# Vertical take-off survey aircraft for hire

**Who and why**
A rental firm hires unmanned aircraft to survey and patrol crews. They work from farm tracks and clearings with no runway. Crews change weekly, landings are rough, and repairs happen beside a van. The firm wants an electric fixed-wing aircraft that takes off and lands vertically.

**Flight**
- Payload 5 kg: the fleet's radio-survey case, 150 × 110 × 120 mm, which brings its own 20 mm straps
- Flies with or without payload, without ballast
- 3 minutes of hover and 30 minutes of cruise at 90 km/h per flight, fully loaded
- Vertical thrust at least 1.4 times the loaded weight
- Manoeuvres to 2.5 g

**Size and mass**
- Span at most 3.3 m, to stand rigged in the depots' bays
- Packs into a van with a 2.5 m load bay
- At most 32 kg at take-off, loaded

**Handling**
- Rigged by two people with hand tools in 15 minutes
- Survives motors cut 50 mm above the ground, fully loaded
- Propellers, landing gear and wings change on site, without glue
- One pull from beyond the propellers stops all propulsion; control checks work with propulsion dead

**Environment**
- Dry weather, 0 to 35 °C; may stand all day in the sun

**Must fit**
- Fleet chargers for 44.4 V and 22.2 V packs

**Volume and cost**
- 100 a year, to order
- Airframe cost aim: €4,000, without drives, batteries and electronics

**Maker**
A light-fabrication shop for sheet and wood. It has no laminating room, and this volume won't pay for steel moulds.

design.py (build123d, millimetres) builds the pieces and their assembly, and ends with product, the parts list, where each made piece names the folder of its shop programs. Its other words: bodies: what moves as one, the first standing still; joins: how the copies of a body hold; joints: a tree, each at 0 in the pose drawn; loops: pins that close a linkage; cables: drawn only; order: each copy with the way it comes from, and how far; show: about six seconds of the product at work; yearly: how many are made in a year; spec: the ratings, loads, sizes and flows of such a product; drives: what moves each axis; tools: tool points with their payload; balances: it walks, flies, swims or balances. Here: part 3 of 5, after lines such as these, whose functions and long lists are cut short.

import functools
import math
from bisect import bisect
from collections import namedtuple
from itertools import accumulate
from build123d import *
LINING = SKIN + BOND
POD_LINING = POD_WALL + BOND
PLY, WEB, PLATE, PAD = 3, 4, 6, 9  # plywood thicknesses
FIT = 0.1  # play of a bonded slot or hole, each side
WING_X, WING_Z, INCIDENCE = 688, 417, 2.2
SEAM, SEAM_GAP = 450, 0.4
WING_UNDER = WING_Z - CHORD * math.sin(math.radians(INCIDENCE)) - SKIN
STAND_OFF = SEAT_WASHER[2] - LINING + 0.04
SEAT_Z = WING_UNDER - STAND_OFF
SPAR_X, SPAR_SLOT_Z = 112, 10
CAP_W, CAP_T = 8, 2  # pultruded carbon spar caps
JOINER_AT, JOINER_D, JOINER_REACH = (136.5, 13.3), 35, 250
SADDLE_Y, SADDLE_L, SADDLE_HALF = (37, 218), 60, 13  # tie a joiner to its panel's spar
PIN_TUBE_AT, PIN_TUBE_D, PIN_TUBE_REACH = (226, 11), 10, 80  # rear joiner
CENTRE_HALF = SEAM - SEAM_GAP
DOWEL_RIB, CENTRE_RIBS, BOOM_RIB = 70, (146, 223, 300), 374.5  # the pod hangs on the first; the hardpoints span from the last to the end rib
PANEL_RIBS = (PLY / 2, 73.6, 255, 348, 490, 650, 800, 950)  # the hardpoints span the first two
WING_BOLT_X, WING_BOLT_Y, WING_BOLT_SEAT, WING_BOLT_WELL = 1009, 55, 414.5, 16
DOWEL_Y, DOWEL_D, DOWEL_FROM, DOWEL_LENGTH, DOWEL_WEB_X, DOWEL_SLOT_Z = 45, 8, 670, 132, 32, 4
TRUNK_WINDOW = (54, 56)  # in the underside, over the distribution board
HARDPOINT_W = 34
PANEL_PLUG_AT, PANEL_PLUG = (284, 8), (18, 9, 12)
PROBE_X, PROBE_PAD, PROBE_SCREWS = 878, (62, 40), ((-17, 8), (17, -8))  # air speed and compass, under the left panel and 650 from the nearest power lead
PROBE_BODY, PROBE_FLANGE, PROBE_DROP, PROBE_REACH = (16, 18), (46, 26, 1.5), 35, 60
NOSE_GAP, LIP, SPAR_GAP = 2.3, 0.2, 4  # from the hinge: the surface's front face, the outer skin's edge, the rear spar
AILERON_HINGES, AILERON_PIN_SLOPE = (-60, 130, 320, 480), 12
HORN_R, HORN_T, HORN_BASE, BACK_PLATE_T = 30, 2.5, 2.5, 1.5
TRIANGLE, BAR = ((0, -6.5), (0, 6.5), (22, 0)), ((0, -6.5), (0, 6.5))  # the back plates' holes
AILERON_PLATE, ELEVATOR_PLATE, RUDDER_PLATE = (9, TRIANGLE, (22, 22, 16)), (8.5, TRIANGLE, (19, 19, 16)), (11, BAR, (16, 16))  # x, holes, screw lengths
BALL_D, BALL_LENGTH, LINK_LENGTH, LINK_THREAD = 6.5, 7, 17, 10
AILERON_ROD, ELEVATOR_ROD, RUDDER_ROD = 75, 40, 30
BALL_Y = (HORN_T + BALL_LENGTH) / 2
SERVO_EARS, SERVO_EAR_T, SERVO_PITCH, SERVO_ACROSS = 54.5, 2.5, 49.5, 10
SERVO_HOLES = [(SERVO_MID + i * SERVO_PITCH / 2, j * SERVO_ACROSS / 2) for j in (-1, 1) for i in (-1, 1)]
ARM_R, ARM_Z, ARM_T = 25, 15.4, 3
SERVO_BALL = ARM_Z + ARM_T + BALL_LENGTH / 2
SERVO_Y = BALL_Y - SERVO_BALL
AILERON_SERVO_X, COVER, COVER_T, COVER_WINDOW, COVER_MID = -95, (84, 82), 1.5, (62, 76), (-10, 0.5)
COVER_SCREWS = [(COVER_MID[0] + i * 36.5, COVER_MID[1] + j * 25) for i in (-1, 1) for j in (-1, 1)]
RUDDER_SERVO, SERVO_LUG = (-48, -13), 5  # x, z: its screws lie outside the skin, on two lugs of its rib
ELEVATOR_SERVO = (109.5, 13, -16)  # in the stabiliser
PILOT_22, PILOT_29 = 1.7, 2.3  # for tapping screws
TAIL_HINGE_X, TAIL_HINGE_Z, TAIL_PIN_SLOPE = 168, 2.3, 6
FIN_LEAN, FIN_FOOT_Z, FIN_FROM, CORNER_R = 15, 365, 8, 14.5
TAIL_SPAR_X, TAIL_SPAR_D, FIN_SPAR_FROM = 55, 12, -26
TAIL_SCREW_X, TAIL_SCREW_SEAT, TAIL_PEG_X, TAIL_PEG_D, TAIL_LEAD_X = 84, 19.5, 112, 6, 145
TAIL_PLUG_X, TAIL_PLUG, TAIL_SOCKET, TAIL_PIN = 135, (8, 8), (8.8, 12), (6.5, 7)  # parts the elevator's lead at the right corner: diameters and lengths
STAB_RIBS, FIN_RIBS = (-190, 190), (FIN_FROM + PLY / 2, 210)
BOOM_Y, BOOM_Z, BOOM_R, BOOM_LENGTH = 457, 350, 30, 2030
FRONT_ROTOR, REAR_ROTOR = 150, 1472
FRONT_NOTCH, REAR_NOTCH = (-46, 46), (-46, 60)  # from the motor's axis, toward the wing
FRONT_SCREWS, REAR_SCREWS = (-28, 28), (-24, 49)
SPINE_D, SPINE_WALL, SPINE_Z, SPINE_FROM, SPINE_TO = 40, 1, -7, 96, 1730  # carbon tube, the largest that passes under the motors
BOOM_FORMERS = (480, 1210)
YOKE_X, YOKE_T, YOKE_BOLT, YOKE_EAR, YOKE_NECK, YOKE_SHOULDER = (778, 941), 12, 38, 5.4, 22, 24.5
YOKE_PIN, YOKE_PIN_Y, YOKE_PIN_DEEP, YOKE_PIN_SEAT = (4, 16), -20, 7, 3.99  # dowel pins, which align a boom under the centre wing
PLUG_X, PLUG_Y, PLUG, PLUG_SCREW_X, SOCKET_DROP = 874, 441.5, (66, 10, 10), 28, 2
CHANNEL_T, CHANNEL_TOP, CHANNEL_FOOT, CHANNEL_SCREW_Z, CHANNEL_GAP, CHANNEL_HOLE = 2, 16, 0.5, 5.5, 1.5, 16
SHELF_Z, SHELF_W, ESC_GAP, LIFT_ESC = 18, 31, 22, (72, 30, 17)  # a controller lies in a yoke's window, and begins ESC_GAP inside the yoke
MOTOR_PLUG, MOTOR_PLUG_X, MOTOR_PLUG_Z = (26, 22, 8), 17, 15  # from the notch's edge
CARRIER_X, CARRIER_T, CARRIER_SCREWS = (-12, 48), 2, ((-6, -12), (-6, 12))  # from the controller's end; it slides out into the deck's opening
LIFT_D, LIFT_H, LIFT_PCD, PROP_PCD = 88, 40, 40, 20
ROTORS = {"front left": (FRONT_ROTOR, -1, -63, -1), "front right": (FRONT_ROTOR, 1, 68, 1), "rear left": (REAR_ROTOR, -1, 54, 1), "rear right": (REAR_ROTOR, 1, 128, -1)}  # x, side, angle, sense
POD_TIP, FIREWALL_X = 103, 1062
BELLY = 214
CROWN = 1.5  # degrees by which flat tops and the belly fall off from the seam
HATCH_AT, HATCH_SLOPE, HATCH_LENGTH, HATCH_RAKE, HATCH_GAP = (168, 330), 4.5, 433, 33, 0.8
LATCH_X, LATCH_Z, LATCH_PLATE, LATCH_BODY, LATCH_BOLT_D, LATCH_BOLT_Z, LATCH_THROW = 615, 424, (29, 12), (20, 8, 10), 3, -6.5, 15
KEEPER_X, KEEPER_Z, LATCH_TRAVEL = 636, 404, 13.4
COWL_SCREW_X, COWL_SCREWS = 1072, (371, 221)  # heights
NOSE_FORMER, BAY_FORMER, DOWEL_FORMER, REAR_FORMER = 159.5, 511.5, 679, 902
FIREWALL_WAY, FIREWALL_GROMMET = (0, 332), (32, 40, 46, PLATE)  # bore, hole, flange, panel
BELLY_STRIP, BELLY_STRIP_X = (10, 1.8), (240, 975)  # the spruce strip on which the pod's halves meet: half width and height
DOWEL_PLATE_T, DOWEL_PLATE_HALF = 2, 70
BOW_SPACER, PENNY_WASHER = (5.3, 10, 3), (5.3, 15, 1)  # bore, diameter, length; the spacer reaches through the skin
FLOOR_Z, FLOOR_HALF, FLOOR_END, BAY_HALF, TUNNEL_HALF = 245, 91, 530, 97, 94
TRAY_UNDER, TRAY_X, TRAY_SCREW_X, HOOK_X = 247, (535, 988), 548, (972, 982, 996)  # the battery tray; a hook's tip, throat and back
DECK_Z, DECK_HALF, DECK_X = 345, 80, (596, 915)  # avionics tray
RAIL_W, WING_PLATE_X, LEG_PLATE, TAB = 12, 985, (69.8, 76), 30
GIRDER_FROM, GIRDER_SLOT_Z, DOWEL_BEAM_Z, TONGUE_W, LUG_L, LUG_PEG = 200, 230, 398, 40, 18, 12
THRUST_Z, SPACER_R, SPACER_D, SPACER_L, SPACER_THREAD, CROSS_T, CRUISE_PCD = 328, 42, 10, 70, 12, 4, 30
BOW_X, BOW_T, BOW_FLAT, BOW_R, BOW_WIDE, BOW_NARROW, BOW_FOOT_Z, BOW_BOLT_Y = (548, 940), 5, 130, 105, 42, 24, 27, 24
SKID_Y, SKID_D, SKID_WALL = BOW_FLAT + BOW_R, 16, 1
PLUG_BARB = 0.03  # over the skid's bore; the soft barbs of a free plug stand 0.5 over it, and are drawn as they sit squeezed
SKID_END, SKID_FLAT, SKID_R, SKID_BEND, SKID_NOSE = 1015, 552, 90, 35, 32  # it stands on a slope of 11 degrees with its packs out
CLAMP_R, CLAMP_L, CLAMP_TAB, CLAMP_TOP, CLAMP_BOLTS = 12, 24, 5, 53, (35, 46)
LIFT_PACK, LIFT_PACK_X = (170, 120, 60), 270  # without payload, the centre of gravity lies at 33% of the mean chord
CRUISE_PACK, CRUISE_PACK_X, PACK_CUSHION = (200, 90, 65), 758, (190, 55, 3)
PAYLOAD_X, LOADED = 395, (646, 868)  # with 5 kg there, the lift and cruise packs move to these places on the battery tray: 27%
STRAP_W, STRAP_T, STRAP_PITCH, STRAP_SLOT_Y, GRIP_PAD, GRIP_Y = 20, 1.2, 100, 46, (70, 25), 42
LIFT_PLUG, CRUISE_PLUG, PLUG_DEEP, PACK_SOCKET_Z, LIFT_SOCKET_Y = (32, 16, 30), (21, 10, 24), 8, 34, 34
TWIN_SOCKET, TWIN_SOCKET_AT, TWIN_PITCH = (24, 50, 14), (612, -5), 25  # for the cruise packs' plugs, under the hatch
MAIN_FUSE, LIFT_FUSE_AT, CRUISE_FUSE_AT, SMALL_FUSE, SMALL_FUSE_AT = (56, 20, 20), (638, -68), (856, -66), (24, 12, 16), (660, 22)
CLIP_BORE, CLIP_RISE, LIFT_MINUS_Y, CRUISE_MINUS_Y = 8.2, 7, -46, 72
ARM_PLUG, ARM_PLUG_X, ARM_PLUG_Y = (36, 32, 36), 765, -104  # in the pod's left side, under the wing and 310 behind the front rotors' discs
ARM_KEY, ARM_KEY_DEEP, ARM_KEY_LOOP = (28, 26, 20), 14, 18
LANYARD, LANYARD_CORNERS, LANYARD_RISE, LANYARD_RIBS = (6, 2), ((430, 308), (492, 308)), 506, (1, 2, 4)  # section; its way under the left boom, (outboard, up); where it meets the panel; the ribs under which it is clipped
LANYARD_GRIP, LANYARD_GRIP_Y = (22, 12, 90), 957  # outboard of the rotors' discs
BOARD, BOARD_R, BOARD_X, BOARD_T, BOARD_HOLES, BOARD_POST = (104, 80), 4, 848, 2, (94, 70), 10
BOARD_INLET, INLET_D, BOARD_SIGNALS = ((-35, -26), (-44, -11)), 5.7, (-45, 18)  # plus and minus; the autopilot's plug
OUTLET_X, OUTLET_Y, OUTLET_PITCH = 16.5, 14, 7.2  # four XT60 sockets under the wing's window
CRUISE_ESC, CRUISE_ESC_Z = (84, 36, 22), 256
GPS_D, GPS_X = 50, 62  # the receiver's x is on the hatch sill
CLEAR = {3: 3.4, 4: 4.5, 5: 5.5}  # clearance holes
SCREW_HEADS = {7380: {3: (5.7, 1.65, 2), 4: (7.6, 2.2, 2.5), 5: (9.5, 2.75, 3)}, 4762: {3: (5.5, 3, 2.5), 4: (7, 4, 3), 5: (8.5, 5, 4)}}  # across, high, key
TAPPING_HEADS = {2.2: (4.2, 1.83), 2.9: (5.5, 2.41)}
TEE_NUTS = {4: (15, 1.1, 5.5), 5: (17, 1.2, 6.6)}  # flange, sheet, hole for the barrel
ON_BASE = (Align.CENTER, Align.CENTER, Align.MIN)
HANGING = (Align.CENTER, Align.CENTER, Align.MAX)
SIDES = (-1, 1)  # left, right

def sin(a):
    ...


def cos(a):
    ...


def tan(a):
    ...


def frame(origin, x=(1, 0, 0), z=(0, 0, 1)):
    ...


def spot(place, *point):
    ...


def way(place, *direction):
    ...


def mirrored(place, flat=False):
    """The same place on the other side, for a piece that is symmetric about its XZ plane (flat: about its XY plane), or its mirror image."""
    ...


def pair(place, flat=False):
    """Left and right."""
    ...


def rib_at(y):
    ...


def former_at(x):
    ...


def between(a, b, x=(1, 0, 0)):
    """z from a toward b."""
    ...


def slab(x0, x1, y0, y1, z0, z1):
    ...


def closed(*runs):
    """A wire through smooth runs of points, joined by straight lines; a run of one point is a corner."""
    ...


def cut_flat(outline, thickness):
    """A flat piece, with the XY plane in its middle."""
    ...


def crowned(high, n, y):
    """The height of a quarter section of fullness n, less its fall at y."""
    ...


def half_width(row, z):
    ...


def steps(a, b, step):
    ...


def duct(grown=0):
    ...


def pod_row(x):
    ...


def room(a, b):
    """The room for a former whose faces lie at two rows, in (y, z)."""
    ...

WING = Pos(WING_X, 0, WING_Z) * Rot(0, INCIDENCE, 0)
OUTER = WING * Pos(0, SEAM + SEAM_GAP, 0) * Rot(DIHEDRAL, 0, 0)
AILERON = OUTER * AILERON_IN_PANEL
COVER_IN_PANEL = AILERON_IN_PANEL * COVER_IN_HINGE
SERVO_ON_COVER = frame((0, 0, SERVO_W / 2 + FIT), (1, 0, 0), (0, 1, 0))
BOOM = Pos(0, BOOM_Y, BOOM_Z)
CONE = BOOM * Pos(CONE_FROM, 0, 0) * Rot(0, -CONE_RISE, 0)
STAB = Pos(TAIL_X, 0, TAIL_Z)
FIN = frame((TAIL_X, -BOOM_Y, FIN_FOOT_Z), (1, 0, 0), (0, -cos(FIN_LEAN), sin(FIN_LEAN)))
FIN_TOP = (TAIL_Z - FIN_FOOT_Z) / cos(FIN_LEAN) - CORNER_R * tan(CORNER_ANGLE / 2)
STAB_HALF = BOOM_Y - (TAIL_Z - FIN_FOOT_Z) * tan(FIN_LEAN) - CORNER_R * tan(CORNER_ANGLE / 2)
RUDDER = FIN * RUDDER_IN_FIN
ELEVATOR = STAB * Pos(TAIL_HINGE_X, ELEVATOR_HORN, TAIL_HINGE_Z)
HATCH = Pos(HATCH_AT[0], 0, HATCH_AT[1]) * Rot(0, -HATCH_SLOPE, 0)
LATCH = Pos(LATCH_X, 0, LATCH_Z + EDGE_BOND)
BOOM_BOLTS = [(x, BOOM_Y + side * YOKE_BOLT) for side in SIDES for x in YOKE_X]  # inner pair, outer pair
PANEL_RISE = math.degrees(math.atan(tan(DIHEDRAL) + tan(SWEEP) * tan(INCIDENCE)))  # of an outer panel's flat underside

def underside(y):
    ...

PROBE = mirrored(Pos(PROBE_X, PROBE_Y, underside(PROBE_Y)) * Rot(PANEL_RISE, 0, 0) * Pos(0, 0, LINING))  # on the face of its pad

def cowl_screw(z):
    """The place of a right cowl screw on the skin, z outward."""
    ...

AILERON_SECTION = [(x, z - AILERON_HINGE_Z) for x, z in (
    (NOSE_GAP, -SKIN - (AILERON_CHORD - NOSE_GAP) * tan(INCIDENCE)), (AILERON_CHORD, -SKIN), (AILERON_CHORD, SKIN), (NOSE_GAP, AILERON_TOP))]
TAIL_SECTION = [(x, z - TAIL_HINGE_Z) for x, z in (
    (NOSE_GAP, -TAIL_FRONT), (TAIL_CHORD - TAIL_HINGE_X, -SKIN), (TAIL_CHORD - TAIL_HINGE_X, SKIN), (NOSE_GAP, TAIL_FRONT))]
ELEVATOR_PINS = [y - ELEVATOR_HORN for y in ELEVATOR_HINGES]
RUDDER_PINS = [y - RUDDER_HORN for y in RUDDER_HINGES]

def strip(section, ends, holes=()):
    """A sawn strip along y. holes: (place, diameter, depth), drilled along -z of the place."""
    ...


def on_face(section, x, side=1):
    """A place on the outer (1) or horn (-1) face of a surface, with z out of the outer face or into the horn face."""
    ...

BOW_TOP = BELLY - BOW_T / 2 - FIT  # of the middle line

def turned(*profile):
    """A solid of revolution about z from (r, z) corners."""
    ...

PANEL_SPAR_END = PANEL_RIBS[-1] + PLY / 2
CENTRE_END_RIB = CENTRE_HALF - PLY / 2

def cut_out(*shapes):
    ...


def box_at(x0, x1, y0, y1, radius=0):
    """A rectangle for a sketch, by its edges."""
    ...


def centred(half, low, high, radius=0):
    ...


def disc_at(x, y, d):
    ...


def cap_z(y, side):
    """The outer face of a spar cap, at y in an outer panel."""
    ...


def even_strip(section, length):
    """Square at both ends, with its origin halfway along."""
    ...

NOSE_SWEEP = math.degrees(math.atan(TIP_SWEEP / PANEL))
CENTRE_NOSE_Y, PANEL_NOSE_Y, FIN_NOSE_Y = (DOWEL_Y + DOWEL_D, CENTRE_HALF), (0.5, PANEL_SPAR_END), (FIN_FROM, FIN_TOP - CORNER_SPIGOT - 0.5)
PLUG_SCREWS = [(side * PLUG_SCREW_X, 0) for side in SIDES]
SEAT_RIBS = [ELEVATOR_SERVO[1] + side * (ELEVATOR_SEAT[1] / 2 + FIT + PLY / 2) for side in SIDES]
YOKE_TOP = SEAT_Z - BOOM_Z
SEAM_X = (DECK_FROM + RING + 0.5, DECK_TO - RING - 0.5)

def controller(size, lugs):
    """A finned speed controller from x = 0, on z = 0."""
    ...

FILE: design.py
def horn(section, plate):
    """In the frame of its hinge. The screws come through the surface into its bosses."""
    x, holes, lengths = plate
    face, outer = on_face(section, NOSE_GAP + 0.7, -1), on_face(section, x)
    reach = max(u for u, _ in holes) + x
    with BuildPart() as piece:
        with BuildSketch(Plane(face)):
            edge = [(0, 10), (x + 3, 10)] + [(reach + 2, 4)] * (reach > x)
            Polygon(*[(u, -v) for u, v in edge], *edge[::-1], align=None)
        extrude(amount=-HORN_BASE)
        with BuildSketch(Plane.XZ.offset(-HORN_T / 2)):
            root = [tuple(spot(face, u, 0, -1))[::2] for u in (0, min(reach + 3, 21))]
            Polygon(root[0], (-3.6, -HORN_R + 1.5), (2.6, -HORN_R - 3), root[1], align=None)
            add(disc_at(0, -HORN_R, 8))
            cut_out(disc_at(0, -HORN_R, 3.1))
        extrude(amount=HORN_T)
        for (u, v), length in zip(holes, lengths):
            with Locations(outer * Pos(u, v, BACK_PLATE_T - length - 0.5)):
                Cylinder(2.7, length, align=ON_BASE)
                Cylinder(PILOT_22 / 2, 2 * length, mode=Mode.SUBTRACT)
        split(bisect_by=Plane(face), keep=Keep.BOTTOM)
    return piece.part


def make_aileron_horn():
    return horn(AILERON_SECTION, AILERON_PLATE)


def make_elevator_horn():
    return horn(TAIL_SECTION, ELEVATOR_PLATE)


def make_rudder_horn():
    return horn(TAIL_SECTION, RUDDER_PLATE)


def make_link_ball():
    with BuildPart() as ball:
        Sphere(BALL_D / 2)
        Cylinder(2.1, BALL_LENGTH)
        with Locations((0, 0, -BALL_LENGTH / 2)):  # the flange that bears on arm or horn
            Cylinder(BALL_D / 2, 0.6, align=ON_BASE)
        Hole(1.55)
    return ball.part


def make_link_socket():
    with BuildPart() as socket:
        with BuildSketch():
            Circle(BALL_D / 2 + 1.5)
            add(box_at(0, LINK_LENGTH - LINK_THREAD, -2, 2))
        extrude(amount=1.5, both=True)
        with Locations(former_at(LINK_LENGTH)):
            Cylinder(2.75, LINK_THREAD + 1, align=HANGING)
            Hole(1.5, LINK_THREAD)
        Sphere(BALL_D / 2 + 0.04, rotation=(0, 0, 180), mode=Mode.SUBTRACT)
    return socket.part


# ======================================================================== Inside the pod
GIRDER_Y = LEG_PLATE[1] / 2 + FIT + PLY / 2
FLOOR_UNDER, DECK_UNDER = FLOOR_Z - PLY, DECK_Z - PLY
FIREWALL_FRONT = FIREWALL_X - PLATE
TRAY_Z, TUNNEL_TOP = TRAY_UNDER + PLY, DECK_UNDER - 12
LIFT_STRAPS, CRUISE_STRAPS = ([x + side * STRAP_PITCH / 2 for side in SIDES] for x in (LIFT_PACK_X, CRUISE_PACK_X))
PAYLOAD_STRAPS = [PAYLOAD_X + x for x in (-25, 25, 75)]
TRAY_STRAPS = [CRUISE_STRAPS[0] + k * STRAP_PITCH for k in range(-1, 3)]
FUSE_LUGS = [(side * (MAIN_FUSE[0] / 2 + 5), 0) for side in SIDES]
SPACERS = [(i * SPACER_R * sin(45), j * SPACER_R * sin(45)) for i in SIDES for j in SIDES]
CRUISE_ESC_LUGS = ((-5, 0), (CRUISE_ESC[0] + 5, 0))

ARM_PLUG_LUGS = [(side * (ARM_PLUG[0] / 2 + 5), 0) for side in SIDES]
TWIN_LUGS = [(0, side * (TWIN_SOCKET[1] / 2 + 5)) for side in SIDES]
TWIN_MOUTHS = [frame((PLUG_DEEP - TWIN_SOCKET[0] / 2, side * TWIN_PITCH / 2, CLIP_RISE), (0, 1, 0), (-1, 0, 0)) for side in SIDES]
KEY_IN_SOCKET = frame((0, ARM_KEY_DEEP - ARM_PLUG[1] / 2, ARM_PLUG[2] / 2), z=(0, -1, 0))
MOUNT_HOLES = [(x0 + x, y0 + y) for (x0, y0), lugs in ((TWIN_SOCKET_AT, TWIN_LUGS), (LIFT_FUSE_AT, FUSE_LUGS), (CRUISE_FUSE_AT, FUSE_LUGS)) for x, y in lugs]
SHELF_HOLES = [(ARM_PLUG_X + x, ARM_PLUG_Y + y) for x, y in ARM_PLUG_LUGS]
BELLY_INSIDE = BELLY + POD_LINING + 0.05
BELLY_SEAM_STRIP = even_strip(
    [(-BELLY_STRIP[0], BELLY_STRIP[0] * tan(CROWN)), (0, 0), (BELLY_STRIP[0], BELLY_STRIP[0] * tan(CROWN)), BELLY_STRIP, (-BELLY_STRIP[0], BELLY_STRIP[1])], BELLY_STRIP_X[1] - BELLY_STRIP_X[0])
BOARD_POSTS = [(i * BOARD_HOLES[0] / 2, j * BOARD_HOLES[1] / 2) for i in SIDES for j in SIDES]
SILL_TAB = (TONGUE_W / 2 + 8, TONGUE_W / 2 + 22)
NOSE_IN_HATCH = (NOSE_FORMER - HATCH_AT[0]) / cos(HATCH_SLOPE)


def belly_at(x, y=GIRDER_Y + PLY / 2):
    _, half, _, bottom, _, n, _, mid = pod_row(x)
    return mid + crowned(bottom - mid, n, y) * (1 - (y / half) ** n) ** (1 / n)


LEG_PLATE_Z = BOW_TOP + BOW_T / 2 + BOW_SPACER[2] + PENNY_WASHER[2]


def pod_room(x, thickness):
    return room(pod_row(x - thickness / 2), pod_row(x + thickness / 2))


def pod_former(x, thickness, *ways):
    """Slots over the two girders from above, and over the seam strip."""
    with BuildSketch() as former:
        add(pod_room(x, thickness))
        cut_out(*[box_at(y - PLY / 2 - FIT, y + PLY / 2 + FIT, BELLY, GIRDER_SLOT_Z) for y in (-GIRDER_Y, GIRDER_Y)], *ways)
        cut_out(centred(BELLY_STRIP[0] + FIT, BELLY, BELLY_INSIDE + BELLY_STRIP[1] + FIT))
    return cut_flat(former.sketch, thickness)


def hatch_level(x, z):
    """Height, at x, of the plane that lies z above the hatch's lower edge."""
    return HATCH_AT[1] + (x - HATCH_AT[0]) * tan(HATCH_SLOPE) + z / cos(HATCH_SLOPE)


def make_nose_former():
    low, high = hatch_level(NOSE_FORMER - PLY / 2, -PLY - 2 * FIT), hatch_level(NOSE_FORMER + PLY / 2, 0)
    with BuildSketch() as former:
        add(pod_room(NOSE_FORMER, PLY))
        cut_out(centred(TONGUE_W / 2 + 0.2, high - 2.5, high + PLY + FIT), centred(TAB / 2 + FIT, FLOOR_UNDER - FIT, FLOOR_Z + FIT), centred(42, FLOOR_Z + 12, low - 10, 18))
        cut_out(*[box_at(side * (SILL_TAB[0] - FIT), side * (SILL_TAB[1] + FIT), low, high) for side in SIDES])
    return cut_flat(former.sketch, PLY)


def make_bay_former():
    return pod_former(BAY_FORMER, PLY, centred(BAY_HALF, FLOOR_UNDER, 450, 6), centred(150, hatch_level(BAY_FORMER - PLY / 2, -PLY - 1.5 * FIT), 450))


def make_dowel_former():
    windows = centred(TUNNEL_HALF, FLOOR_UNDER, TUNNEL_TOP, 6), centred(DECK_HALF + 3, DECK_UNDER, DOWEL_BEAM_Z, 2.5)
    return pod_former(DOWEL_FORMER, PLATE, *windows, *dowel_seats())


def dowel_seats():
    return [disc_at(side * DOWEL_Y, WING_Z, DOWEL_D + 2 * FIT) for side in SIDES]


DOWEL_PLATE_X = DOWEL_FORMER - PLATE / 2 - FIT - DOWEL_PLATE_T / 2


def make_dowel_plate():
    """Bonded on the dowel former."""
    with BuildSketch() as plate:
        add(pod_room(DOWEL_PLATE_X, DOWEL_PLATE_T))
        add(centred(DOWEL_PLATE_HALF, DOWEL_BEAM_Z + 1, 450, 3), mode=Mode.INTERSECT)
        cut_out(*dowel_seats())
    return cut_flat(plate.sketch, DOWEL_PLATE_T)


def make_belly_seam_strip():
    return strip(*BELLY_SEAM_STRIP)


def wing_seat():
    """A level top edge with notches for the wing plate."""
    return centred(150, SEAT_Z, 450), *[box_at(y - TAB / 2 - FIT, y + TAB / 2 + FIT, SEAT_Z - PAD - FIT, 450) for y in (-WING_BOLT_Y, WING_BOLT_Y)]


def make_rear_former():
    """The wing's leads lie in its notch while the wing slides home."""
    windows = centred(TUNNEL_HALF, FLOOR_UNDER, TUNNEL_TOP, 6), centred(DECK_HALF + 3, DECK_UNDER, SEAT_Z - 30, 2.5)
    return pod_former(REAR_FORMER, PLATE, *windows, centred(TRUNK_WINDOW[1] / 2 + 2, SEAT_Z - 18, 450, 6), *wing_seat())


def cowl_lug_at(z):
    """On the firewall: x outward under the cowl screw, z aft."""
    screw = cowl_screw(z)
    out = way(screw, 0, 0, 1)
    return frame((FIREWALL_X, screw.position.Y, screw.position.Z), (0, out.Y, out.Z), (1, 0, 0))


def make_firewall():
    inlet = (duct(POD_LINING + 0.2) & slab(FIREWALL_FRONT, FIREWALL_X, 0, 200, 0, 500)).faces().sort_by(Axis.X)[-1]
    notch = [tuple(edge @ 0)[1:] for edge in inlet.outer_wire().order_edges()]
    with BuildSketch() as wall:
        add(pod_room(FIREWALL_X - PLATE / 2, PLATE))
        cut_out(*wing_seat(), *[Face(Wire.make_polygon([(side * y, z) for y, z in notch])) for side in SIDES])
        for side in SIDES:
            cut_out(box_at(side * (GIRDER_Y - PLY / 2 - FIT), side * (GIRDER_Y + PLY), GIRDER_SLOT_Z - 4 - FIT, GIRDER_SLOT_Z + 6 + FIT))
        cut_out(*[disc_at(y, THRUST_Z + z, 4.5) for y, z in SPACERS], disc_at(*FIREWALL_WAY, FIREWALL_GROMMET[1]))
        cut_out(*[disc_at(*tuple(spot(lug, -LUG_PEG, 0, 0))[1:], 6 + 2 * FIT) for z in COWL_SCREWS for lug in pair(cowl_lug_at(z))])
    with BuildPart() as firewall:
        add(cut_flat(wall.sketch, PLATE))
        with Locations(*[(x - CRUISE_ESC[0] / 2, CRUISE_ESC_Z) for x, _ in CRUISE_ESC_LUGS]):
            Hole(1)
    return firewall.part


def cowl_lug(z):
    screw = cowl_lug_at(z).inverse() * cowl_screw(z)
    with BuildPart() as lug:
        with BuildSketch(Plane.XZ.offset(-5)):
            Polygon((-LUG_PEG - 5, 0), (3, 0), (3, LUG_L), (-LUG_PEG, LUG_L), (-LUG_PEG - 5, 4), align=None)
        extrude(amount=10)
        split(bisect_by=Plane(screw).offset(-POD_LINING - 0.7), keep=Keep.BOTTOM)
        with Locations((-LUG_PEG, 0, 0)):
            Cylinder(3, PLATE, align=HANGING)
        with Locations(screw * Pos(0, 0, -POD_LINING - FIT)):
            Cylinder(2.8, 2, align=HANGING)
        with Locations(screw):
            Hole(PILOT_29 / 2, 11)
    return lug.part


def make_upper_cowl_lug():
    return cowl_lug(COWL_SCREWS[0])


def make_lower_cowl_lug():
    return cowl_lug(COWL_SCREWS[1])


def make_keel_girder():
    """Carries the payload floor, and is a rail for the battery tray, whose rear end slides under its hook."""
    belly = [(x, belly_at(x)) for x in steps(GIRDER_FROM, FIREWALL_FRONT - FIT, 20)]
    end = belly[-1][0]
    tab = [[p] for p in ((end, GIRDER_SLOT_Z - 4), (FIREWALL_X - 0.2, GIRDER_SLOT_Z - 4), (FIREWALL_X - 0.2, GIRDER_SLOT_Z + 6), (end, GIRDER_SLOT_Z + 6))]
    tip, throat, back = HOOK_X
    hook = ((back, FLOOR_UNDER), (back, TRAY_Z + 8), (tip, TRAY_Z + 8), (tip, TRAY_Z + 1.8), (tip + 3, TRAY_Z + 0.4), (throat, TRAY_Z + 0.4), (throat, TRAY_UNDER))
    top = [[p] for p in ((end, FLOOR_UNDER), *hook, (FLOOR_END + 0.5, TRAY_UNDER), (FLOOR_END + 0.5, FLOOR_UNDER), (GIRDER_FROM, FLOOR_UNDER))]
    with BuildSketch() as girder:
        add(Face(closed(belly, *tab, *top)))
        cut_out(*[box_at(x - t / 2 - FIT, x + t / 2 + FIT, GIRDER_SLOT_Z, TRAY_Z) for x, t in ((BAY_FORMER, PLY), (DOWEL_FORMER, PLATE), (REAR_FORMER, PLATE))])
        cut_out(*[box_at(x - TAB / 2 - FIT, x + TAB / 2 + FIT, BELLY, LEG_PLATE_Z + PAD) for x in BOW_X])
    return cut_flat(girder.sketch, PLY)


def make_leg_plate():
    with BuildSketch() as plate:
        Rectangle(*LEG_PLATE)
        Rectangle(TAB, 2 * GIRDER_Y + PLY)
        cut_out(*[disc_at(0, side * BOW_BOLT_Y, TEE_NUTS[5][2]) for side in SIDES])
    return cut_flat(plate.sketch, PAD)


def both_edges(run):
    """The outline that a run of (x, half width) makes with its mirror image."""
    return Face(closed(run, [(x, -y) for x, y in run[::-1]]))


def make_wing_plate():
    """Spans from the rear former to the firewall."""
    with BuildSketch() as plate:
        add(both_edges([(x, half_width(pod_row(x), SEAT_Z)) for x in steps(WING_PLATE_X, FIREWALL_FRONT - FIT, 18)]))
        for side in SIDES:
            add(box_at(REAR_FORMER - PLATE / 2, FIREWALL_X, side * WING_BOLT_Y - TAB / 2, side * WING_BOLT_Y + TAB / 2))
            cut_out(disc_at(WING_BOLT_X, side * WING_BOLT_Y, TEE_NUTS[5][2]))
        cut_out(box_at(WING_PLATE_X + 14, FIREWALL_FRONT - 14, -30, 30, 12))
    return cut_flat(plate.sketch, PAD)


def strap_slots(places, y):
    return [box_at(x - STRAP_W / 2 - 1, x + STRAP_W / 2 + 1, side * (y - 0.5), side * (y + 3)) for x in places for side in SIDES]


def make_payload_floor():
    nose = [(x, min(half_width(pod_row(x), FLOOR_UNDER), FLOOR_HALF + 1)) for x in steps(NOSE_FORMER + PLY / 2 + FIT, 250, 11)]
    with BuildSketch() as floor:
        add(both_edges(nose))
        add(box_at(nose[-1][0] - 1, FLOOR_END, -nose[-1][1] + 0.5, nose[-1][1] - 0.5))
        add(box_at(NOSE_FORMER - PLY / 2, NOSE_FORMER + 5, -TAB / 2, TAB / 2))
        cut_out(*[box_at(x, x + 66, -26, 26, 12) for x in range(185, 480, 85)])
        cut_out(*strap_slots(LIFT_STRAPS + PAYLOAD_STRAPS, STRAP_SLOT_Y), *strap_slots(LIFT_STRAPS + PAYLOAD_STRAPS, LIFT_PACK[1] / 2))
    return cut_flat(floor.sketch, PLY)


def make_battery_tray():
    """With its screw out, it is drawn forward under the hatch to strap the packs on."""
    (front, rear), narrow = TRAY_X, LIFT_PACK[1] / 2 + 10
    edge = [(front, narrow), (TRAY_STRAPS[0] + 20, narrow), (TRAY_STRAPS[0] + 45, FLOOR_HALF), (rear - 6, FLOOR_HALF), (rear, FLOOR_HALF - 6)]
    with BuildSketch() as tray:
        Polygon(*[(x, -y) for x, y in edge], *edge[::-1], align=None)
        cut_out(disc_at(TRAY_SCREW_X, 0, 6.5), *[box_at(x, x + 84, -26, 26, 12) for x in range(TRAY_SCREW_X + 24, 900, STRAP_PITCH)])
        cut_out(*strap_slots(TRAY_STRAPS, STRAP_SLOT_Y), *strap_slots(TRAY_STRAPS[:2], LIFT_PACK[1] / 2))
        cut_out(*[box_at(HOOK_X[1] - 0.4, rear + 1, side * GIRDER_Y - 2.5, side * GIRDER_Y + 2.5) for side in SIDES])
    return cut_flat(tray.sketch, PLY)


def make_tray_block():
    with BuildSketch() as block:
        Rectangle(HARDPOINT_W, LEG_PLATE[1])
        Circle(TEE_NUTS[5][2] / 2, mode=Mode.SUBTRACT)
    return cut_flat(block.sketch, PAD)


def make_avionics_tray():
    with BuildSketch() as deck:
        add(box_at(*DECK_X, -DECK_HALF, DECK_HALF, 6))
        cut_out(box_at(BOARD_X - 36, BOARD_X + 36, -26, 26, 12), *[disc_at(BOARD_X + x, y, 3.4) for x, y in BOARD_POSTS])
        cut_out(*[disc_at(*at, CLEAR[3]) for at in MOUNT_HOLES])
    return cut_flat(deck.sketch, PLY)


def make_arming_shelf():
    """Between the avionics tray and the pod's left side."""
    (front, rear), inner = (DOWEL_FORMER + PLATE / 2 + FIT, REAR_FORMER - PLATE / 2 - FIT), -DECK_HALF - FIT
    edge = [(x, -half_width(pod_row(x), DECK_Z)) for x in steps(front, rear, 20)]
    with BuildSketch() as shelf:
        add(Face(closed(edge, [(rear, inner)], [(front, inner)])))
        cut_out(*[disc_at(*at, CLEAR[3]) for at in SHELF_HOLES])
    return cut_flat(shelf.sketch, PLY)


def hatch_edge(x0, x1, low, high, inset=0):
    """(x, half width) along the hatch, for a plate between two levels of its frame."""
    return [(x, min(half_width(pod_row(p.X), p.Z) for z in (low, high) for p in [spot(HATCH, x, 0, z)]) - inset * math.hypot(1, 60 / (x + 80))) for x in steps(x0, x1, 18)]


def make_hatch_sill():
    """The hatch lies on it; its front shelf carries the satellite receiver."""
    front, levels = NOSE_IN_HATCH + PLY / 2 + FIT, (-PLY - FIT, -HATCH_GAP - 0.2)
    with BuildSketch() as sill:
        add(both_edges(hatch_edge(front, HATCH_LENGTH, levels[0], -FIT)[:2] + hatch_edge(front, HATCH_LENGTH, *levels)[2:]))
        cut_out(both_edges(hatch_edge(GPS_X + GPS_D / 2 + 6, HATCH_LENGTH + 1, *levels, RAIL_W)), box_at(front - 1, 12, -TONGUE_W / 2 - 2, TONGUE_W / 2 + 2))
        for side in SIDES:
            add(box_at(NOSE_IN_HATCH - PLY / 2, 0, side * SILL_TAB[0], side * SILL_TAB[1]))
    return cut_flat(sill.sketch, PLY)


def make_hatch_frame():
    with BuildSketch() as ring:
        add(both_edges(hatch_edge(0, HATCH_LENGTH - 1, 0, PLY)))
        cut_out(both_edges(hatch_edge(RAIL_W + 2, HATCH_LENGTH - 1 - RAIL_W, 0, PLY, RAIL_W - 2)))
        add(box_at(NOSE_IN_HATCH - PLY / 2 - 1, 5, -TONGUE_W / 2, TONGUE_W / 2, 2))
    return cut_flat(ring.sketch, PLY)


def make_latch_body():
    with BuildPart() as body:
        with BuildSketch():
            RectangleRounded(*LATCH_PLATE, 3)
        extrude(amount=1)
        with BuildSketch():
            RectangleRounded(*LATCH_BODY[:2], 2.5)
        extrude(amount=-LATCH_BODY[2])
        with Locations(former_at(LATCH_BODY[0] / 2) * Pos(0, LATCH_BOLT_Z)):
            Hole(LATCH_BOLT_D / 2 + 0.05, LATCH_BODY[0] - 1)
        with BuildSketch(Plane.XY.offset(1)):
            SlotOverall(16, 3.2)
        extrude(amount=LATCH_BOLT_Z - 1, mode=Mode.SUBTRACT)
    return body.part


def make_latch_bolt():
    with BuildPart() as bolt:
        with Locations(former_at(LATCH_BODY[0] / 2 + LATCH_THROW) * Pos(0, LATCH_BOLT_Z)):
            Cylinder(LATCH_BOLT_D / 2, LATCH_THROW + 5.5, align=HANGING)
        chamfer(bolt.edges().sort_by(Axis.X)[-1], 1)
        with Locations((6.7, 0, LATCH_BOLT_Z)):
            Cylinder(1.3, 11.5, align=ON_BASE)
    return bolt.part


def make_latch_keeper():
    with BuildSketch() as keeper:
        add(pod_room(KEEPER_X, PLY))
        bolt = LATCH.position.Z + LATCH_BOLT_Z
        cut_out(centred(150, BELLY, KEEPER_Z), centred(LATCH_BOLT_D / 2 + 1.2, bolt - LATCH_BOLT_D / 2 - 1.2, bolt + LATCH_BOLT_D / 2 + 0.5, 1))
    return cut_flat(keeper.sketch, PLY)


def make_motor_spacer():
    with BuildPart() as spacer:
        Cylinder(SPACER_D / 2, SPACER_L, align=ON_BASE)
        chamfer(spacer.edges().filter_by(GeomType.CIRCLE), 0.4)
        with Locations(Pos(0, 0, SPACER_L), Rot(180, 0, 0)):
            Hole(2, SPACER_THREAD)  # M4
            Hole(1.65, SPACER_THREAD + 3)
    return spacer.part


def make_motor_cross():
    with BuildSketch() as cross:
        Circle(CRUISE_PCD / 2 + 8)
        for angle in (45, -45):
            SlotCenterToCenter(2 * SPACER_R, 14, rotation=angle)
        Circle(6, mode=Mode.SUBTRACT)
        with Locations(*SPACERS, *PolarLocations(CRUISE_PCD / 2, 4).local_locations):
            Circle(2.25, mode=Mode.SUBTRACT)
    return cut_flat(cross.sketch, CROSS_T)


# ======================================================================== Electrics
def make_box(size, radius=3):
    """A bought pad, plug or cased unit on z = 0."""
    with BuildPart() as case:
        with BuildSketch():
            RectangleRounded(*size[:2], radius)
        extrude(amount=size[2])
    return case.part


def pack_socket(size, y):
    """The floor of the socket in a pack's front face, with z outward."""
    return frame((PLUG_DEEP - size[0] / 2, y, PACK_SOCKET_Z), (0, 1, 0), (-1, 0, 0))


def make_pack(size, plug, y):
    with BuildPart() as pack:
        add(make_box(size))
        cut_out(pack_socket(size, y) * make_box(plug, 2))
    return pack.part


def make_strap(width, high):
    """In (y, z) from the top of a floor: under and over the packs, and round the floor's rail on each side."""
    with BuildSketch() as loop:
        add(centred(width / 2 + STRAP_T, -PLY - STRAP_T, high + 2 * STRAP_T, STRAP_T))
        cut_out(centred(width / 2, STRAP_T, high + STRAP_T), centred(STRAP_SLOT_Y, -2 * PLY, 0))
        cut_out(*[box_at(side * (STRAP_SLOT_Y + STRAP_T), side * width / 2, -PLY, 2 * STRAP_T) for side in SIDES])
    return cut_flat(loop.sketch, STRAP_W)


def lugged_box(size, lugs):
    """A cased unit with two screw lugs."""
    with BuildPart() as unit:
        add(make_box(size))
        with BuildSketch():
            RectangleRounded(*[2 * v + 8 if v else 10 for v in lugs[1]], 3)
            with Locations(*lugs):
                Circle(1.6, mode=Mode.SUBTRACT)
        extrude(amount=2)
    return unit.part


def make_main_fuse():
    """A bolt-down fuse in its holder, with a clip-on lid."""
    return lugged_box(MAIN_FUSE, FUSE_LUGS)


def make_twin_socket():
    with BuildPart() as socket:
        add(lugged_box(TWIN_SOCKET, TWIN_LUGS))
        cut_out(*[mouth * make_box(CRUISE_PLUG, 2) for mouth in TWIN_MOUTHS])
    return socket.part


def make_grommet(bore, hole, flange, panel):
    """The middle of its panel on z = 0."""
    half = [(hole / 2, panel / 2), (flange / 2, panel / 2), (flange / 2 - 0.5, panel / 2 + 1.5), (bore / 2, panel / 2 + 1.5)]
    return turned(*half, *[(r, -z) for r, z in half[::-1]])


def make_cable_clip():
    """Stands on z = 0; the cable runs along x."""
    with BuildPart() as clip:
        with BuildSketch(Plane.YZ):
            add([centred(8, 0, 1.2), centred(1.5, 0, CLIP_RISE), disc_at(0, CLIP_RISE, CLIP_BORE + 2)])
            cut_out(disc_at(0, CLIP_RISE, CLIP_BORE))
        extrude(amount=PLATE / 2, both=True)
    return clip.part


def make_arming_socket():
    """Its mouth looks to -y."""
    with BuildPart() as socket:
        add(lugged_box(ARM_PLUG, ARM_PLUG_LUGS))
        cut_out(KEY_IN_SOCKET * make_box((ARM_KEY[0] + FIT, ARM_KEY[1] + FIT, ARM_KEY[2])))
    return socket.part


def make_arming_plug():
    """The loop key, which closes both rails; its eye takes a lanyard. It pulls out along z."""
    with BuildPart() as key:
        add(make_box(ARM_KEY))
        chamfer(key.faces().sort_by(Axis.Z)[0].edges(), 1)
        with BuildSketch(Plane.XZ.offset(-4)):
            add(centred(ARM_KEY[0] / 2 - 1, ARM_KEY[2] - 5, ARM_KEY[2] + ARM_KEY_LOOP, 5))
            cut_out(centred(ARM_KEY[0] / 2 - 5, ARM_KEY[2] + 1, ARM_KEY[2] + ARM_KEY_LOOP - 4, 3))
        extrude(amount=8)
    return key.part


def clipped(y):
    """The lanyard's place in its clips under the left panel, (outboard, up)."""
    return y, underside(y) - FIT - CLIP_RISE


def make_lanyard():
    """A cord round the end of the key's eye, with its handle. Drawn in (outboard, up) from the centre line."""
    (wide, thick), (across, high, length) = LANYARD, LANYARD_GRIP
    eye, level = ARM_KEY[2] + ARM_KEY_LOOP - ARM_PLUG_Y - KEY_IN_SOCKET.position.Y, DECK_Z + KEY_IN_SOCKET.position.Z
    y, z = clipped(LANYARD_GRIP_Y)
    run = [(eye + thick, level), *LANYARD_CORNERS, clipped(LANYARD_RISE), (y, z)]
    with BuildSketch() as cord:
        add(box_at(eye - 4 - thick, eye + thick, level - 4 - thick, level + 4 + thick))
        for a, b in zip(run, run[1:]):
            slope = math.degrees(math.atan2(b[1] - a[1], b[0] - a[0]))
            add(Pos(*a) * Rot(0, 0, slope) * box_at(-thick / 2, math.dist(a, b) + thick / 2, -thick / 2, thick / 2))
        cut_out(box_at(eye - 4, eye, level - 4, level + 4))
    with BuildPart() as lanyard:
        add(cut_flat(cord.sketch, wide))
        add(cut_flat(box_at(y - across / 2, y + across / 2, z - high / 2, z + high / 2, 5), length))
    return lanyard.part


def make_cruise_controller():
    return controller(CRUISE_ESC, CRUISE_ESC_LUGS)


def make_satellite_receiver():
    return turned((0, 0), (GPS_D / 2, 0), (GPS_D / 2, 11), (GPS_D / 2 - 5, 16), (0, 16))


BOARD_OUTLETS = [(PLUG_X - BOARD_X + end * OUTLET_X, side * OUTLET_Y) for side in SIDES for end in SIDES]


def make_distribution_board():
    with BuildPart() as board:
        with BuildSketch():
            RectangleRounded(*BOARD, BOARD_R)
            with Locations(*BOARD_POSTS):
                Circle(1.6, mode=Mode.SUBTRACT)
            with Locations(*BOARD_INLET):
                Circle(INLET_D / 2, mode=Mode.SUBTRACT)
        extrude(amount=BOARD_T)
    return board.part


# ======================================================================== Standard parts
def make_screw(standard, d, length):
    """ISO 7380 button head or ISO 4762 cap screw."""
    head, high, key = SCREW_HEADS[standard][d]
    crown = [(head / 2, high * 0.25), (head * 0.42, high * 0.65), (head * 0.28, high)] if standard == 7380 else [(head / 2, high - 0.3), (head / 2 - 0.3, high)]
    with BuildPart() as screw:
        add(turned((0, -length), (d * 0.38, -length), (d / 2, d * 0.12 - length), (d / 2, 0), (head / 2, 0), *crown, (0, high)))
        with BuildSketch(Plane.XY.offset(high)):
            RegularPolygon(key / 2, 6, major_radius=False)
        extrude(amount=-high * 0.55, mode=Mode.SUBTRACT)
    return screw.part


def make_tapping_screw(d, length):
    head, high = TAPPING_HEADS[d]
    with BuildPart() as screw:
        add(turned((0, -length), (d / 2, 0.8 * d - length), (d / 2, 0), (head / 2, 0), (head / 2, high * 0.6), (head * 0.3, high), (0, high)))
        with Locations((0, 0, high)):
            for angle in (0, 90):
                Box(head * 0.5, head * 0.12, high, rotation=(0, 0, angle), mode=Mode.SUBTRACT)
    return screw.part


def make_set_screw():
    with BuildPart() as screw:
        add(turned((0, -4), (1.25, -4), (2, -3.25), (2, 0), (0, 0)))
        with BuildSketch():
            RegularPolygon(1, 6, major_radius=False)
        extrude(amount=-1.5, mode=Mode.SUBTRACT)
    return screw.part


def make_hexagon(d, flats, high):
    """A nut or a standoff."""
    with BuildPart() as nut:
        with BuildSketch():
            RegularPolygon(flats / 2, 6, major_radius=False, rotation=30)
            Circle(d / 2, mode=Mode.SUBTRACT)
        extrude(amount=high)
    return nut.part


def make_ring(bore, d, high):
    """A washer on z = 0, or an insert below it."""
    return turned((bore / 2, 0), (d / 2, 0), (d / 2, high), (bore / 2, high))


def make_dowel_pin(d, length):
    return turned((0, 0), (0.4 * d, 0), (d / 2, 0.1 * d), (d / 2, length - 0.1 * d), (0.4 * d, length), (0, length))


def make_threaded_rod(length):
    return turned((0, 0), (1.5, 0), (1.5, -length), (0, -length))


def make_tee_nut(d):
    """Its round base has three holes, which key it in the epoxy."""
    flange, t, hole = TEE_NUTS[d]
    r, barrel = flange / 2, hole - FIT
    with BuildPart() as nut:
        add(turned((d / 2, t - 8), (barrel / 2, t - 8), (barrel / 2, 0), (r, 0), (r, t), (d / 2, t)))
        with PolarLocations(r - 2.5, 3):
            Hole(1.1)
    return nut.part


def make_skid_plug():
    r = SKID_D / 2 - SKID_WALL
    ribs = [corner for z in (-1.5, -3.9, -6.3, -8.7) for corner in ((r - 1.2, z), (r + PLUG_BARB, z), (r + PLUG_BARB, z - 0.6), (r - 1.2, z - 1.4))]
    return turned((0, 3), (SKID_D / 2 - 1.2, 3), (SKID_D / 2, 1.8), (SKID_D / 2, 0), (r - 1.2, 0), *ribs, (r - 1.2, -11), (r - 2.4, -11), (r - 2.4, 0), (0, 0))


# ======================================================================== Where the copies go
# Each kind has groups of places: one in all, or one for each side, rotor or control surface
LEFT, RIGHT, CENTRE = 0, 1, 2
HANDS = ("Left", "Right")
SURFACES = ("left aileron", "right aileron", "elevator", "left rudder", "right rudder")
HERE, OVER = Location(), Rot(180, 0, 0)


def sided(places, flat=False):
    return [list(side) for side in zip(*[pair(place, flat) for place in places])]


def both(places, flat=False):
    return [sum(sided(places, flat), [])]


def handed(kind, place):
    return {f"{hand} {kind}": [[p]] for hand, p in zip(HANDS, pair(place))}


def along_y(x, y, z):
    return frame((x, y, z), z=(0, 1, 0))


Control = namedtuple("Control", "hinge servo servo_holes ball_side section pins slope plate rod")
CONTROLS = (
    Control(AILERON, OUTER * COVER_IN_PANEL * SERVO_ON_COVER, SERVO_HOLES, 1, AILERON_SECTION, AILERON_HINGES, AILERON_PIN_SLOPE, AILERON_PLATE, AILERON_ROD),
    Control(ELEVATOR, STAB * frame(ELEVATOR_SERVO, z=(0, 0, -1)), SERVO_HOLES, -1, TAIL_SECTION, ELEVATOR_PINS, TAIL_PIN_SLOPE, ELEVATOR_PLATE, ELEVATOR_ROD),
    Control(RUDDER, RUDDER * along_y(RUDDER_SERVO[0], SERVO_Y, RUDDER_SERVO[1]), SERVO_HOLES[2:], 1, TAIL_SECTION, RUDDER_PINS, TAIL_PIN_SLOPE, RUDDER_PLATE, RUDDER_ROD))


def each_surface(places_of):
    aileron, elevator, rudder = map(places_of, CONTROLS)
    return [[mirrored(p) for p in aileron], aileron, elevator, rudder, [mirrored(p) for p in rudder]]


def arm_ball(control):
    return control.servo * Rot(0, 0, 90) * Pos(ARM_R, 0, SERVO_BALL)


def horn_ball(control):
    return control.hinge * frame((0, control.ball_side * BALL_Y, -HORN_R), z=(0, control.ball_side, 0))


def link_sockets(control):
    balls = arm_ball(control), horn_ball(control)
    return [between(a.position, b.position, way(a, 0, 0, 1)) * frame((0, 0, 0), (0, 0, 1), (1, 0, 0)) for a, b in (balls, balls[::-1])]


def pushrod(control):
    a, b = arm_ball(control).position, horn_ball(control).position
    return [between((a + b) / 2, b, (0, 0, 1)) * Pos(0, 0, control.rod / 2)]


def plate_place(control):
    return control.hinge * on_face(control.section, control.plate[0])


def horn_screws(length):
    return each_surface(lambda c: [plate_place(c) * Pos(x, y, BACK_PLATE_T) for (x, y), size in zip(*c.plate[1:]) if size == length])


def spar_caps(panel, y0, y1, tapered):
    def middle(y, side):
        return SPAR_X, y, cap_z(y * tapered, side) - side * CAP_T / 2

    return [panel * between(middle((y0 + y1) / 2, side), middle(y1, side), (-side, 0, 0)) for side in SIDES]


HARDPOINTS = [Pos(x, y, underside(y)) * Rot(PANEL_RISE * (y > SEAM), 0, 0) for x, y in BOOM_BOLTS]  # on the underside
SEATS = pair(BOOM * Pos(FRONT_ROTOR, 0, 0)) + pair(BOOM * Pos(REAR_ROTOR, 0, 0) * Rot(0, 0, 180))
SEAT_SIZES = [(FRONT_NOTCH, FRONT_SCREWS)] * 2 + [(REAR_NOTCH, REAR_SCREWS)] * 2
MOTORS = [seat * Pos(0, 0, CHANNEL_TOP) for seat in SEATS]
BELLS = [Pos(motor.position) * Rot(0, 0, angle) for motor, (_, _, angle, _) in zip(MOTORS, ROTORS.values())]
SHELVES = pair(BOOM * Pos(YOKE_X[0] + ESC_GAP, 0, SHELF_Z) * Rot(0, 0, 180)) + pair(BOOM * Pos(YOKE_X[1] - ESC_GAP, 0, SHELF_Z))  # x toward the motor
MOTOR_PLUGS = [seat * Pos(notch[1] + MOTOR_PLUG_X, 0, MOTOR_PLUG_Z) for seat, (notch, _) in zip(SEATS, SEAT_SIZES)]
BOOM_SOCKET = Pos(PLUG_X, PLUG_Y, WING_UNDER - SOCKET_DROP)
TAIL_JOINT = STAB * along_y(TAIL_PLUG_X, STAB_HALF - FIT, 0)
CHANNEL_SIDES = [[seat * frame((x, side * BOOM_R, CHANNEL_SCREW_Z), z=(0, side, 0)) for x in screws for side in SIDES] for seat, (_, screws) in zip(SEATS, SEAT_SIZES)]
SKID = frame((SKID_END, SKID_Y, CLAMP_R), (-1, 0, 0))
CLAMP_HOLES = [along_y(x, SKID_Y, z) for x in BOW_X for z in CLAMP_BOLTS]
LEG_BOLTS = [Pos(x, BOW_BOLT_Y, 0) for x in BOW_X]
CROSS = former_at(FIREWALL_X) * Pos(0, THRUST_Z)
CRUISE_CONTROLLER = former_at(FIREWALL_X) * Pos(-CRUISE_ESC[0] / 2, CRUISE_ESC_Z)
ARMING, TWIN = Pos(ARM_PLUG_X, ARM_PLUG_Y, DECK_Z), Pos(*TWIN_SOCKET_AT, DECK_Z)
LIFT_PACK_AT = Pos(LIFT_PACK_X, 0, FLOOR_Z + STRAP_T) * Rot(0, 0, 180)
CRUISE_PACKS_AT = pair(Pos(CRUISE_PACK_X, (CRUISE_PACK[1] + PACK_CUSHION[2]) / 2, TRAY_Z + STRAP_T))
LIFT_PLUG_AT, CRUISE_PLUGS_AT = LIFT_PACK_AT * pack_socket(LIFT_PACK, LIFT_SOCKET_Y), [TWIN * mouth for mouth in TWIN_MOUTHS]
POLE = 5.5  # half the pitch of a pack's plug
ON_BOARD = Pos(BOARD_X, 0, DECK_Z + BOARD_POST)
STAB_END = STAB_HALF - FIT - PAD


def on_circle(d, start=45):
    return [Rot(0, 0, start + 90 * k) * Pos(d / 2, 0, 0) for k in range(4)]


PLACES = {
    # Centre wing
    "Centre spar web": [[WING * former_at(SPAR_X)]],
    "Centre rib": both([WING * rib_at(y) for y in CENTRE_RIBS], True),
    "Dowel rib": both([WING * rib_at(DOWEL_RIB)], True),
    "Boom rib": both([WING * rib_at(BOOM_RIB)], True),

    "Centre nose strip": both([WING * Pos(0, sum(CENTRE_NOSE_Y) / 2, 0)]),
    "Centre end rib": sided([WING * rib_at(CENTRE_END_RIB)], True),
    "Centre spar cap": [spar_caps(WING, -CENTRE_HALF, CENTRE_HALF, False)],
    "Centre rear spar": [[WING]],
    "Dowel web": [[WING * former_at(DOWEL_WEB_X)]],
    "Wing dowel": both([former_at(DOWEL_FROM) * Pos(DOWEL_Y, WING_Z)]),
    "Joiner sleeve": [[WING * along_y(JOINER_AT[0], -CENTRE_HALF, JOINER_AT[1])]],
    "Rear sleeve": sided([WING * along_y(PIN_TUBE_AT[0], CENTRE_HALF - PIN_TUBE_REACH - 2, PIN_TUBE_AT[1])]),
    "Bolt block": both([WING * Pos(0, WING_BOLT_Y, 0)]),
    "Hardpoint": sided([p * Pos(0, 0, LINING + PAD / 2) for p in HARDPOINTS[2:]], True) + both([p * Pos(0, 0, LINING + PAD / 2) for p in HARDPOINTS[:2]], True),
    "Hardpoint nut": sided([p * Pos(0, 0, LINING + PAD) for p in HARDPOINTS[2:]]) + both([p * Pos(0, 0, LINING + PAD) for p in HARDPOINTS[:2]]),
    "Seat washer": sided([p * Pos(0, 0, LINING - 0.02) * OVER for p in HARDPOINTS[2:]]) + both([p * Pos(0, 0, LINING - 0.02) * OVER for p in (*HARDPOINTS[:2], Pos(WING_BOLT_X, WING_BOLT_Y, WING_UNDER))]),
    "Boom socket": sided([BOOM_SOCKET * OVER]),
    "Panel socket": sided([WING * along_y(PANEL_PLUG_AT[0], CENTRE_HALF, PANEL_PLUG_AT[1])]),
    "Centre top skin": [[WING]],
    "Centre bottom skin": [[WING]],
    "Wing washer": both([Pos(WING_BOLT_X, WING_BOLT_Y, WING_BOLT_SEAT)]),
    "Wing bolt": both([Pos(WING_BOLT_X, WING_BOLT_Y, WING_BOLT_SEAT + 1)]),
    # Outer panels
    "Panel spar web": sided([OUTER * former_at(SPAR_X)], True),
    **{f"{name} rib": sided([OUTER * rib_at(y)], True) for name, y in zip(("Root", "Second", "Third", "Fourth", "Fifth", "Sixth", "Seventh", "Tip"), PANEL_RIBS)},
    "Aileron riblet": sided([OUTER * rib_at(PANEL_RIBS[3])], True),
    "Panel spar cap": sided(spar_caps(OUTER, 0, PANEL_SPAR_END, True), True),
    "Joiner": sided([WING * along_y(JOINER_AT[0], SEAM - JOINER_REACH, JOINER_AT[1])]),
    "Rear joiner": sided([WING * along_y(PIN_TUBE_AT[0], SEAM - PIN_TUBE_REACH, PIN_TUBE_AT[1])]),
    "Joiner saddle": sided([WING * along_y(JOINER_AT[0], SEAM + y, JOINER_AT[1]) for y in SADDLE_Y], True),
    "Panel nose strip": sided([OUTER * Rot(0, 0, -NOSE_SWEEP) * Pos(0, sum(PANEL_NOSE_Y) / 2, 0)]),
    "Probe pad": [[PROBE * Pos(0, 0, PAD / 2)]],
    "Air-speed probe": [[PROBE]],
    "Lanyard clip": [[mirrored(Pos(ARM_PLUG_X, y, underside(y) - FIT) * Rot(PANEL_RISE, 0, 0) * OVER * Rot(0, 0, 90)) for y in [SEAM + SEAM_GAP + PANEL_RIBS[k] for k in LANYARD_RIBS]]],
    "Panel plug": sided([WING * along_y(PANEL_PLUG_AT[0], SEAM, PANEL_PLUG_AT[1]) * OVER]),
    "Servo frame": sided([OUTER * COVER_IN_PANEL * Pos(0, 0, PAD / 2)], True),
    "Cover screw": sided([OUTER * COVER_IN_PANEL * Pos(x, y, -COVER_T) * OVER for x, y in COVER_SCREWS]) + [[PROBE * Pos(x, y, -PROBE_FLANGE[2]) * OVER for x, y in PROBE_SCREWS]],
    **handed("aileron spar", AILERON), **handed("tip cap", OUTER), **handed("top skin", OUTER), **handed("bottom skin", OUTER),
    **handed("servo cover", OUTER * COVER_IN_PANEL), **handed("aileron", AILERON),
    # Tail
    "Stabiliser spar": [[STAB * along_y(TAIL_SPAR_X, FIT - STAB_HALF, 0)]],
    "Fin spar": sided([FIN * along_y(TAIL_SPAR_X, FIN_SPAR_FROM, 0)]),
    "Tail rib": sided([FIN * rib_at(y) for y in FIN_RIBS], True) + [[STAB * rib_at(y) for y in (*SEAT_RIBS, *STAB_RIBS)]],
    "Stabiliser end rib": sided([STAB * rib_at(STAB_END + PAD / 2)], True),
    "Tail nut": sided([STAB * along_y(TAIL_SCREW_X, STAB_END, 0) * OVER]),
    "Tail screw": sided([STAB * along_y(TAIL_SCREW_X, STAB_HALF + TAIL_SCREW_SEAT, 0)]),
    "Fin servo rib": sided([RUDDER * rib_at(SERVO_Y - PAD / 2) * Pos(-TAIL_HINGE_X, -TAIL_HINGE_Z)], True),
    "Elevator servo seat": [[CONTROLS[1].servo]],
    "Elevator spar": [[ELEVATOR]],
    "Stabiliser nose strip": [[STAB]],
    "Fin nose strip": sided([FIN * Pos(0, sum(FIN_NOSE_Y) / 2, 0)]),
    "Tail socket": [[TAIL_JOINT]],
    "Tail plug": [[TAIL_JOINT]],
    "Stabiliser top skin": [[STAB]],
    "Stabiliser bottom skin": [[STAB]],
    "Elevator": [[ELEVATOR]],
    "Fin outer skin": [[FIN], [mirrored(FIN) * Pos(0, FIT - FIN_FROM - FIN_TOP, 0)]],
    **handed("fin inner skin", FIN), **handed("rudder spar", RUDDER), **handed("rudder", RUDDER), **handed("tail corner", STAB * Pos(0, STAB_HALF, 0)),
    # Servos, hinges and pushrods
    "Servo case": each_surface(lambda c: [c.servo]),
    "Servo output": each_surface(lambda c: [c.servo * Rot(0, 0, 90)]),
    "Servo screw": each_surface(lambda c: [c.servo * Pos(x, y, SERVO_EAR_T) for x, y in c.servo_holes]),
    "Hinge fork": each_surface(lambda c: [c.hinge * Pos(0, y, 0) for y in c.pins]),
    "Hinge eye": each_surface(lambda c: [c.hinge * Pos(0, y, 0) * Rot(0, c.slope, 0) for y in c.pins]),
    "Aileron horn": sided([AILERON]),
    "Elevator horn": [[ELEVATOR]],
    "Rudder horn": sided([RUDDER]),
    "Horn plate": each_surface(lambda c: [plate_place(c) * Pos(0, 0, BACK_PLATE_T / 2)] * (c.plate[1] == TRIANGLE)),
    "Rudder horn plate": each_surface(lambda c: [plate_place(c) * Pos(0, 0, BACK_PLATE_T / 2)] * (c.plate[1] == BAR)),
    "Long horn screw": horn_screws(22),
    "Horn screw": horn_screws(19),
    "Short horn screw": horn_screws(16),
    "Link ball": each_surface(lambda c: [arm_ball(c), horn_ball(c)]),
    "Link socket": each_surface(link_sockets),
    **{f"{name} pushrod": each_surface(lambda c, own=own: pushrod(c) * (c is own)) for name, own in zip(("Aileron", "Elevator", "Rudder"), CONTROLS)},
    "Lock nut": each_surface(lambda c: [socket * former_at(LINK_LENGTH) for socket in link_sockets(c)]),
    "Arm screw": each_surface(lambda c: [arm_ball(c) * Pos(0, 0, BALL_LENGTH / 2)]),
    "Link screw": each_surface(lambda c: [horn_ball(c) * Pos(0, 0, BALL_LENGTH / 2)]),
    "Link nut": each_surface(lambda c: [horn_ball(c) * Pos(0, 0, -BALL_LENGTH / 2 - HORN_T) * OVER]),
    # Booms
    "Boom keel": sided([BOOM]),
    "Boom nose": sided([BOOM]),
    "Tail cone keel": sided([CONE]),
    **handed("boom deck", BOOM), **handed("tail cone deck", CONE), **handed("fin socket", CONE),
    "Boom tube": sided([BOOM * former_at(SPINE_FROM) * Pos(0, SPINE_Z)]),
    "Boom former": sided([BOOM * former_at(x) for x in BOOM_FORMERS], True),
    "Yoke": sided([BOOM * former_at(x) for x in YOKE_X], True),
    "Boom bolt": sided([p * Pos(0, 0, -YOKE_EAR - STAND_OFF) * OVER for p in HARDPOINTS]),
    "Yoke pin": sided([BOOM * Pos(x, YOKE_PIN_Y, YOKE_TOP - YOKE_PIN_DEEP) for x in YOKE_X]),
    "Boom seam strip": sided([BOOM * Pos(sum(SEAM_X) / 2, 0, 0) * Rot(0, 0, 90 * side) for side in SIDES]),
    "Boom plug": sided([BOOM_SOCKET]),
    "Plug screw": sided([BOOM_SOCKET * Pos(x, y, -PLUG[2]) * OVER for x, y in PLUG_SCREWS]),
    "Motor plug": [[p] for p in MOTOR_PLUGS],
    "Controller seat": [[p] for p in SHELVES],
    "Front motor block": [[p] for p in SEATS[:2]],
    "Rear motor block": [[p] for p in SEATS[2:]],
    "Front channel": [[p] for p in SEATS[:2]],
    "Rear channel": [[p] for p in SEATS[2:]],
    "Channel insert": [[p * Pos(0, 0, -FIT) for p in sides] for sides in CHANNEL_SIDES],
    "Channel screw": [[p * Pos(0, 0, CHANNEL_T) for p in sides] for sides in CHANNEL_SIDES],
    "Controller carrier": [[p * Pos(0, 0, CARRIER_T / 2)] for p in SHELVES],
    "Lift controller": [[p * Pos(0, 0, CARRIER_T)] for p in SHELVES],
    "Controller screw": [[p * Pos(x, y, CARRIER_T) for x, y in lugs] for p, lugs in [(p, CARRIER_SCREWS) for p in SHELVES] + [(CRUISE_CONTROLLER, CRUISE_ESC_LUGS)]],
    "Lift motor base": [[p] for p in MOTORS],
    "Lift motor stator": [[p] for p in MOTORS],
    "Lift motor bearing": [[p * Pos(0, 0, z) for z in (4, 23)] for p in MOTORS],
    "Lift motor bell": [[p] for p in BELLS],
    "Lift motor screw": [[p * q * Pos(0, 0, -CHANNEL_T) * OVER for q in on_circle(LIFT_PCD)] for p in MOTORS],
